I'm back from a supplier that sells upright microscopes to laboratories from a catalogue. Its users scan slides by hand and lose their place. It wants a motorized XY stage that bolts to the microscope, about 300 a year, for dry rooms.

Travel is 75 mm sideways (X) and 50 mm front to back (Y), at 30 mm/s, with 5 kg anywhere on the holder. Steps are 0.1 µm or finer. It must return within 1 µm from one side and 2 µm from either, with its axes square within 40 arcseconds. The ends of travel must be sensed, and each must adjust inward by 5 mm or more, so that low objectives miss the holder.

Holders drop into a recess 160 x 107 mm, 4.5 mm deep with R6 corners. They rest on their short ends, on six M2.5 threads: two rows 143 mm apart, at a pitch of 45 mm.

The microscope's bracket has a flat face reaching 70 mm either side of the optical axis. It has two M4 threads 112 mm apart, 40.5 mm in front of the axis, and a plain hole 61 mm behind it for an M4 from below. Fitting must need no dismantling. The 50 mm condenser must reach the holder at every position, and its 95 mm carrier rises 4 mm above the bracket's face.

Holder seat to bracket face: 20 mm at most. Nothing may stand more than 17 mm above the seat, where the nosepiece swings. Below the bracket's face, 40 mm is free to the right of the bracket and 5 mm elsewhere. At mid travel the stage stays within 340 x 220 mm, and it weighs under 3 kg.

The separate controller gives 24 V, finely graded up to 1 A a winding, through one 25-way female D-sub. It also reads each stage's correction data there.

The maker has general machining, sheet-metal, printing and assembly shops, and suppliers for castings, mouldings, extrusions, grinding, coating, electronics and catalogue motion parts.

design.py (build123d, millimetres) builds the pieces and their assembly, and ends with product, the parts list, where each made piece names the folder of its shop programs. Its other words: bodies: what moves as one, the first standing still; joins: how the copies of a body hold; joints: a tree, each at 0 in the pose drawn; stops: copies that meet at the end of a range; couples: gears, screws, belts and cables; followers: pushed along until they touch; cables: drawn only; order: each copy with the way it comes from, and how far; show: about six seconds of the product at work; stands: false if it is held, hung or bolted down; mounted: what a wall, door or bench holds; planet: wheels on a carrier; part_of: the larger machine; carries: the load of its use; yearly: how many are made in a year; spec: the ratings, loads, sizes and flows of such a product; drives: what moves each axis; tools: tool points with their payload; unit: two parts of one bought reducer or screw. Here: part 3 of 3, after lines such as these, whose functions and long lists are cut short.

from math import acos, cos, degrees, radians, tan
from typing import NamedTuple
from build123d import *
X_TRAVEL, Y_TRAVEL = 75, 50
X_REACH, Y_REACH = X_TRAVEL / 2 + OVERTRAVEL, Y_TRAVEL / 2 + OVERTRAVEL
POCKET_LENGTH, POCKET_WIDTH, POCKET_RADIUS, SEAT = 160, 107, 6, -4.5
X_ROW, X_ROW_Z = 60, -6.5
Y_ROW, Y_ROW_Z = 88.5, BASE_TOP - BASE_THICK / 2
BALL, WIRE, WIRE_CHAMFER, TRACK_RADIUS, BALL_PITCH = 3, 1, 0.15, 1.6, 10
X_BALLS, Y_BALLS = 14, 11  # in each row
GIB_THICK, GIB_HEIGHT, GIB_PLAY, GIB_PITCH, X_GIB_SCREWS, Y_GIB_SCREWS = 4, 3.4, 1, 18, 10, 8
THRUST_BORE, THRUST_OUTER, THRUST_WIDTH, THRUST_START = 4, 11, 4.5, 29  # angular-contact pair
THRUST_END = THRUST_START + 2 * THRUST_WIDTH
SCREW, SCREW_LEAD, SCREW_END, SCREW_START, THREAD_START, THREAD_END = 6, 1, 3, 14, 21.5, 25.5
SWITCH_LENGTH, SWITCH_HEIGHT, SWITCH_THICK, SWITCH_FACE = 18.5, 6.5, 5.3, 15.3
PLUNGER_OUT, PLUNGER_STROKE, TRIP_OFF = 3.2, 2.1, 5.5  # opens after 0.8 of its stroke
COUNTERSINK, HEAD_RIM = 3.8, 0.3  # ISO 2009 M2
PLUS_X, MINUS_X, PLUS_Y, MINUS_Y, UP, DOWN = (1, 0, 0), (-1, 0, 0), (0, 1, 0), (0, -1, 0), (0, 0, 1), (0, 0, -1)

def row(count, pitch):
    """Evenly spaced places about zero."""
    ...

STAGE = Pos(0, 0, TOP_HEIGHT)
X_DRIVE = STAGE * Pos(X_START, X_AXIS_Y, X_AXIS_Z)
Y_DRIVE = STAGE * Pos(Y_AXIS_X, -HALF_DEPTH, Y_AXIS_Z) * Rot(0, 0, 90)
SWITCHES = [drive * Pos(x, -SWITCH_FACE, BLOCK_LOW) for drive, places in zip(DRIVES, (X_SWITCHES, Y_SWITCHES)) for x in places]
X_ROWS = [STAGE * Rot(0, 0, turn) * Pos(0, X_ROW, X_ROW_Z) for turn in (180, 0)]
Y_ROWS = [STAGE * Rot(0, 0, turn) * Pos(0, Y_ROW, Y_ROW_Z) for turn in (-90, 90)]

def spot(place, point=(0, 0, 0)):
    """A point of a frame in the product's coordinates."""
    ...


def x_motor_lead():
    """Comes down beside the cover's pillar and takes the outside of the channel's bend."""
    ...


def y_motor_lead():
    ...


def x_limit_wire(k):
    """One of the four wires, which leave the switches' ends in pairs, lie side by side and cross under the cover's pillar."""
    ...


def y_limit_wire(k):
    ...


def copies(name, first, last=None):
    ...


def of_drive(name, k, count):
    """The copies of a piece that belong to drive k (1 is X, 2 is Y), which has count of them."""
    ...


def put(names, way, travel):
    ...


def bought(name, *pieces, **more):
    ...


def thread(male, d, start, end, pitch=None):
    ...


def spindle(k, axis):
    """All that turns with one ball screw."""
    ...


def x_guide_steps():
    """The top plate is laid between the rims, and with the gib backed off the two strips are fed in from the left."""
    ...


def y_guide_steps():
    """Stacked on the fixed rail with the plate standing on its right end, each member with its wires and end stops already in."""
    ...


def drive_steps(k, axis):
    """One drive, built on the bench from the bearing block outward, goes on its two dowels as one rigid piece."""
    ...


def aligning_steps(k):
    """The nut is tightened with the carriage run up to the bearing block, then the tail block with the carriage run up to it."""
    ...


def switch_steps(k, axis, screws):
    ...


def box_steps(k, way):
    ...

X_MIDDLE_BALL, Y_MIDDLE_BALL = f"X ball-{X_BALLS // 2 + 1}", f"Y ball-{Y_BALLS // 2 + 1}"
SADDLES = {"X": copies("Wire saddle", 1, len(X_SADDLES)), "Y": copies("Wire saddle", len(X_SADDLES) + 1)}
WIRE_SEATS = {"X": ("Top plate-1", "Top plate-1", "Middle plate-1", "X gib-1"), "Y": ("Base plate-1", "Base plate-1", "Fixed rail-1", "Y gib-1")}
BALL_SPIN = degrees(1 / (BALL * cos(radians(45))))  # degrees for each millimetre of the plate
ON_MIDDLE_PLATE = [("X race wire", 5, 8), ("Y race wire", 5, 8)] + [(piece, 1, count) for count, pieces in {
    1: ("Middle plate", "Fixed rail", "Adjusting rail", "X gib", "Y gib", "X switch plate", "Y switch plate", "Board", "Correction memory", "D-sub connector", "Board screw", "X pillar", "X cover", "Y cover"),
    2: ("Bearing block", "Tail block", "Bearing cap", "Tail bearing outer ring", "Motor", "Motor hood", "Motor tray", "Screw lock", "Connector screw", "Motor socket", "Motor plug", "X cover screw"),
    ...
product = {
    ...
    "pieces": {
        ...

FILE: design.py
        **bought("hardened dowel pin 3 m6 x 5", "Tab dowel", finish="steel", material="hardened steel", grams=0.27),
        **bought("ISO2338 5x10", "Stop pin"), **bought("ISO2338 3x6", "Race end pin"),
        **bought("ISO4026 M3x8", "Gib screw"), **bought("ISO4762 M2.5x12", "Race end screw"),
        **bought("ISO4762 M3x8", "Rail screw", "X arm screw", "Connector screw"), **bought("ISO4762 M3x10", "Nut screw"), **bought("ISO4762 M3x12", "Link screw"),
        **bought("ISO4762 M3x14", "Block screw"), **bought("ISO4762 M2.5x6", "Motor screw"), **bought("ISO4762 M1.6x5", "Coupling screw"),
        **bought("ISO7380 M3x5", "Tab screw", "Pillar screw", "Board screw", finish="blackened steel"), **bought("ISO7380 M3x10", "Switch screw", finish="blackened steel"),
        **bought("slotted countersunk screw ISO 2009 M2 x 5", "X cover screw", "Hood screw", "Plate screw", finish="#606062 stainless steel", material="stainless steel", grams=0.13,
                 threads=[thread(True, 2, (0, 0, -0.9), (0, 0, HEAD_RIM - 5))]),
    },
    "bodies": {
        "base": ["Base plate-1", *copies("Y race wire", 1, 4), *copies("Race end pin", 5, 8), "Y link-1", *copies("Link screw", 1, 2),
                 "Y ball nut-1", *copies("Nut screw", 3, 4), *copies("Link dowel", 1, 2)],
        "middle": [name for piece, first, last in ON_MIDDLE_PLATE for name in copies(piece, first, last)],
        "top": ["Top plate-1", *copies("X race wire", 1, 4), *copies("Race end pin", 1, 4), "X tab-1", *copies("Tab screw", 1, 2), *copies("X arm screw", 1, 2),
                "Nut bracket-1", "X ball nut-1", *copies("Nut screw", 1, 2), *copies("Arm dowel", 1, 2), *copies("Tab dowel", 1, 2)],
        "x spindle": spindle(1, "X"),
        "y spindle": spindle(2, "Y"),
        "x cages": copies("X cage", 1, 2) + [name for name in copies("X ball", 1, 2 * X_BALLS) if name != X_MIDDLE_BALL],
        "y cages": copies("Y cage", 1, 2) + [name for name in copies("Y ball", 1, 2 * Y_BALLS) if name != Y_MIDDLE_BALL],
        "x ball": [X_MIDDLE_BALL],
        "y ball": [Y_MIDDLE_BALL],
        **{f"plunger {k}": [f"Switch plunger-{k}"] for k in range(1, 5)},
    },
    "joins": [
        *[[f"Race end pin-{k}", "Top plate-1" if k <= 4 else "Base plate-1", "press"] for k in range(1, 9)],
        *[[f"Rail dowel-{k}", "Fixed rail-1" if k <= 2 else "Adjusting rail-1", "press"] for k in range(1, 5)],
        *[[f"{name}-{k}", piece, "press"] for name, piece in (("Stop pin", "Fixed rail-1"), ("Tab dowel", "Top plate-1"), ("Link dowel", "Base plate-1"), ("Arm dowel", "Nut bracket-1")) for k in (1, 2)],
        ["Stop pin-3", "Middle plate-1", "press"],
        *[[f"Block dowel-{k}", f"Bearing block-{(k + 1) // 2}", "press"] for k in range(1, 5)],
        # A bead of elastic adhesive keeps each pair of wires in its groove, and lets the preload seat them
        *[[name, seat, "glue"] for axis, seats in WIRE_SEATS.items() for pair, seat in enumerate(seats, 1) for name in of_drive(f"{axis} race wire", pair, 2)],
        *[[f"Coupling-{k}", shaft, "clamp"] for k, axis in ((1, "X"), (2, "Y")) for shaft in (f"Rotor-{k}", f"{axis} ball screw-1")],
        *[[f"Motor hood-{k}", f"Motor tray-{k}", "weld"] for k in (1, 2)],  # TIG, along the outside seams
        *[[name, f"{axis} switch plate-1", "glue"] for axis, names in SADDLES.items() for name in names],  # by their own adhesive pads
        *[[name, "Board-1", "solder"] for name in ["Correction memory-1", "D-sub connector-1", *copies("Motor socket", 1, 2), *copies("Limit socket", 1, 4)]],
        # Threads that are set, or that turn with a screw, have a low-strength thread locker and can be undone
        *[[f"Gib screw-{k}", "Middle plate-1" if k <= X_GIB_SCREWS else "Adjusting rail-1", "glue"] for k in range(1, X_GIB_SCREWS + Y_GIB_SCREWS + 1)],
        *[[f"Locknut-{k}", f"{axis} ball screw-1", "glue"] for k, axis in ((1, "X"), (2, "Y"))],
        *[[f"Bearing cap-{k}", f"Bearing block-{k}", "glue"] for k in (1, 2)],
        # The plugs are held by their friction locks and pull out by hand
        *[[f"{kind} plug-{k}", f"{kind} socket-{k}", "press"] for kind, count in (("Motor", 2), ("Limit", 4)) for k in range(1, count + 1)],
    ],
    "joints": [
        {"name": "y", "type": "slide", "on": "base", "moves": "middle", "at": spot(STAGE, (0, 0, Y_ROW_Z)), "axis": PLUS_Y, "range": [-Y_REACH, Y_REACH]},
        {"name": "x", "type": "slide", "on": "middle", "moves": "top", "at": spot(STAGE, (0, 0, X_ROW_Z)), "axis": PLUS_X, "range": [-X_REACH, X_REACH]},
        {"name": "x screw", "type": "hinge", "on": "middle", "moves": "x spindle", "at": spot(X_DRIVE, (THRUST_END - THRUST_WIDTH, 0, 0)), "axis": PLUS_X},
        {"name": "y screw", "type": "hinge", "on": "middle", "moves": "y spindle", "at": spot(Y_DRIVE, (THRUST_END - THRUST_WIDTH, 0, 0)), "axis": PLUS_Y},
        {"name": "x cage", "type": "slide", "on": "middle", "moves": "x cages", "at": spot(STAGE, (0, 0, X_ROW_Z)), "axis": PLUS_X},
        {"name": "y cage", "type": "slide", "on": "base", "moves": "y cages", "at": spot(STAGE, (0, 0, Y_ROW_Z)), "axis": PLUS_Y},
        {"name": "x ball", "type": "hinge", "on": "x cages", "moves": "x ball", "at": spot(X_ROWS[0], (row(X_BALLS, BALL_PITCH)[X_BALLS // 2], 0, 0)), "axis": UP},
        {"name": "y ball", "type": "hinge", "on": "y cages", "moves": "y ball", "at": spot(Y_ROWS[0]), "axis": UP},
        *[{"name": f"limit {k}", "type": "slide", "on": "middle", "moves": f"plunger {k}", "at": spot(place, (0, 0, SWITCH_THICK / 2)), "axis": PLUS_Y if k <= 2 else MINUS_X,
           "range": [-PLUNGER_STROKE, 0]} for k, place in enumerate(SWITCHES, 1)],
    ],
    "couples": [
        {"follows": "x screw", "drive": "x", "ratio": -360 / SCREW_LEAD, "between": ["X ball screw-1", "X ball nut-1"], "unit": True},
        {"follows": "y screw", "drive": "y", "ratio": 360 / SCREW_LEAD, "between": ["Y ball screw-1", "Y ball nut-1"], "unit": True},
        {"follows": "x cage", "drive": "x", "ratio": 0.5, "between": [X_MIDDLE_BALL, "X race wire-5"], "friction": True, "planet": True},
        {"follows": "y cage", "drive": "y", "ratio": 0.5, "between": [Y_MIDDLE_BALL, "Y race wire-2"], "friction": True, "planet": True},
        {"follows": "x ball", "drive": "x", "ratio": -BALL_SPIN, "between": [X_MIDDLE_BALL, "X race wire-2"], "friction": True, "planet": True},
        {"follows": "y ball", "drive": "y", "ratio": BALL_SPIN, "between": [Y_MIDDLE_BALL, "Y race wire-5"], "friction": True, "planet": True},
    ],
    "followers": [{"joint": f"limit {k}", "between": [f"Switch plunger-{k}", "Nut bracket-1" if k <= 2 else "Y link-1"], "toward": 1} for k in range(1, 5)],
    "stops": [
        {"joint": "x", "at": -X_REACH, "between": ["Nut bracket-1", "Bearing block-1"]}, {"joint": "x", "at": X_REACH, "between": ["Nut bracket-1", "Stop pin-3"]},
        {"joint": "y", "at": Y_REACH, "between": ["Stop pin-1", "Y link-1"]}, {"joint": "y", "at": -Y_REACH, "between": ["Stop pin-2", "Y link-1"]},
    ],
    # Each motor turns its screw directly, with 0.055 N m running and 0.1 N m holding, at up to 1800 rpm.
    "drives": [{"joint": axis, "by": [f"Motor-{k}", f"Rotor-{k}"], "rated": 300, "peak": 560, "speed": 30, "brake": False} for k, axis in ((1, "x"), (2, "y"))],
    "tools": [{"on": "Top plate-1", "at": spot(STAGE, (0, 0, SEAT)), "payload_kg": 5}],
    "carries": [{"on": ["Top plate-1"], "newtons": 50}],
    # Supply: all rails come from the separate controller through the D-sub (5 A a pin).
    #   Motor rails: its two bipolar choppers, 24 V, 1 A a phase.  Logic rail: 5 V, 10 mA, on pins 12 and 13, for the pull-ups and the calibration EEPROM (I2C on pins 10 and 11).
    # X motor: chopper X, pins 1 to 4, socket J2, four-core lead through the saddles and the middle plate's channel.
    # Y motor: chopper Y, pins 5 to 8, socket J3, four-core lead through the notch in the Y cover.
    # Limits X+, X-, Y+, Y-: normally closed to ground, controller inputs on pins 25 to 22, sockets J4 to J7, two wires each; an open limit halts its drive.
    # There is no brake, encoder, fan or stop button on the stage.
    "cables": [x_motor_lead(), y_motor_lead(), *[x_limit_wire(k) for k in range(4)], *[y_limit_wire(k) for k in range(4)]],
    "order": [
        {"put": ["Middle plate-1"]}, put("Stop pin-3", MINUS_Y, 10), *x_guide_steps(), *drive_steps(1, "X"),
        {"group": "X bracket", "steps": [{"put": ["Nut bracket-1"]}, put(copies("Arm dowel", 1, 2), UP, 12), put("X tab-1", UP, 10), put(copies("X arm screw", 1, 2), UP, 12)]},
        put("@X bracket", UP, 25), put(copies("Tab screw", 1, 2), UP, 12), *aligning_steps(1),
        *switch_steps(1, "X", copies("Plate screw", 1, 4)),  # the X leads are now laid, with their plugs on, in the open channel
        *y_guide_steps(), put("Y link-1", DOWN, 15), put(copies("Link screw", 1, 2), DOWN, 20), *drive_steps(2, "Y"), *aligning_steps(2),
        {"group": "board", "steps": [{"put": ["Board-1"]}, put(["Correction memory-1", "D-sub connector-1", *copies("Motor socket", 1, 2), *copies("Limit socket", 1, 4)], DOWN, 10)]},
        {"put": ["@board"], "path": [[0, 0, -5], [25, 0, 0]]}, put(["Connector screw-1", "Connector screw-2", "Board screw-1"], DOWN, 40),
        put(copies("Motor plug", 1, 2), DOWN, 40),
        put("X pillar-1", MINUS_Y, 30), put(copies("Y pillar", 1, 3), DOWN, 30),
        *switch_steps(2, "Y", copies("Plate screw", 5, 6)),
        {"put": copies("Limit plug", 1, 4), "path": [[0, 0, -6], [25, 0, 0]]},
        put("X cover-1", UP, 35), put(copies("X cover screw", 1, 2), UP, 10), put("Pillar screw-1", MINUS_Y, 10),
        {"put": ["Y cover-1"], "path": [[0, 0, -5.5], [4.3, 0, 0], [0, 0, -45]]},  # the sideways move passes the motor lead through its notch
        put(copies("Screw lock", 1, 2), PLUS_X, 10), put(copies("Pillar screw", 2, 4), DOWN, 10),
        *box_steps(1, MINUS_X), *box_steps(2, MINUS_Y),
    ],
    "show": [
        {"move": {"x": -X_TRAVEL / 2, "y": -Y_TRAVEL / 2}, "seconds": 1.3}, {"move": {"x": X_TRAVEL / 2}, "seconds": 2.5, "steady": True},
        {"move": {"y": Y_TRAVEL / 2}, "seconds": 1.7, "steady": True}, {"move": {"x": 0, "y": 0}, "seconds": 1.3},
    ],
    "spec": {"size": [302, 198, None], "grams": 2500, "volts": 24, "mates": [["Base plate-1", "M4"]],
             "loads": [{"on": "Top plate-1", "newtons": 50, "way": DOWN, "at": spot(STAGE, (POCKET_LENGTH / 2 - 5, 0, SEAT))}]},
}
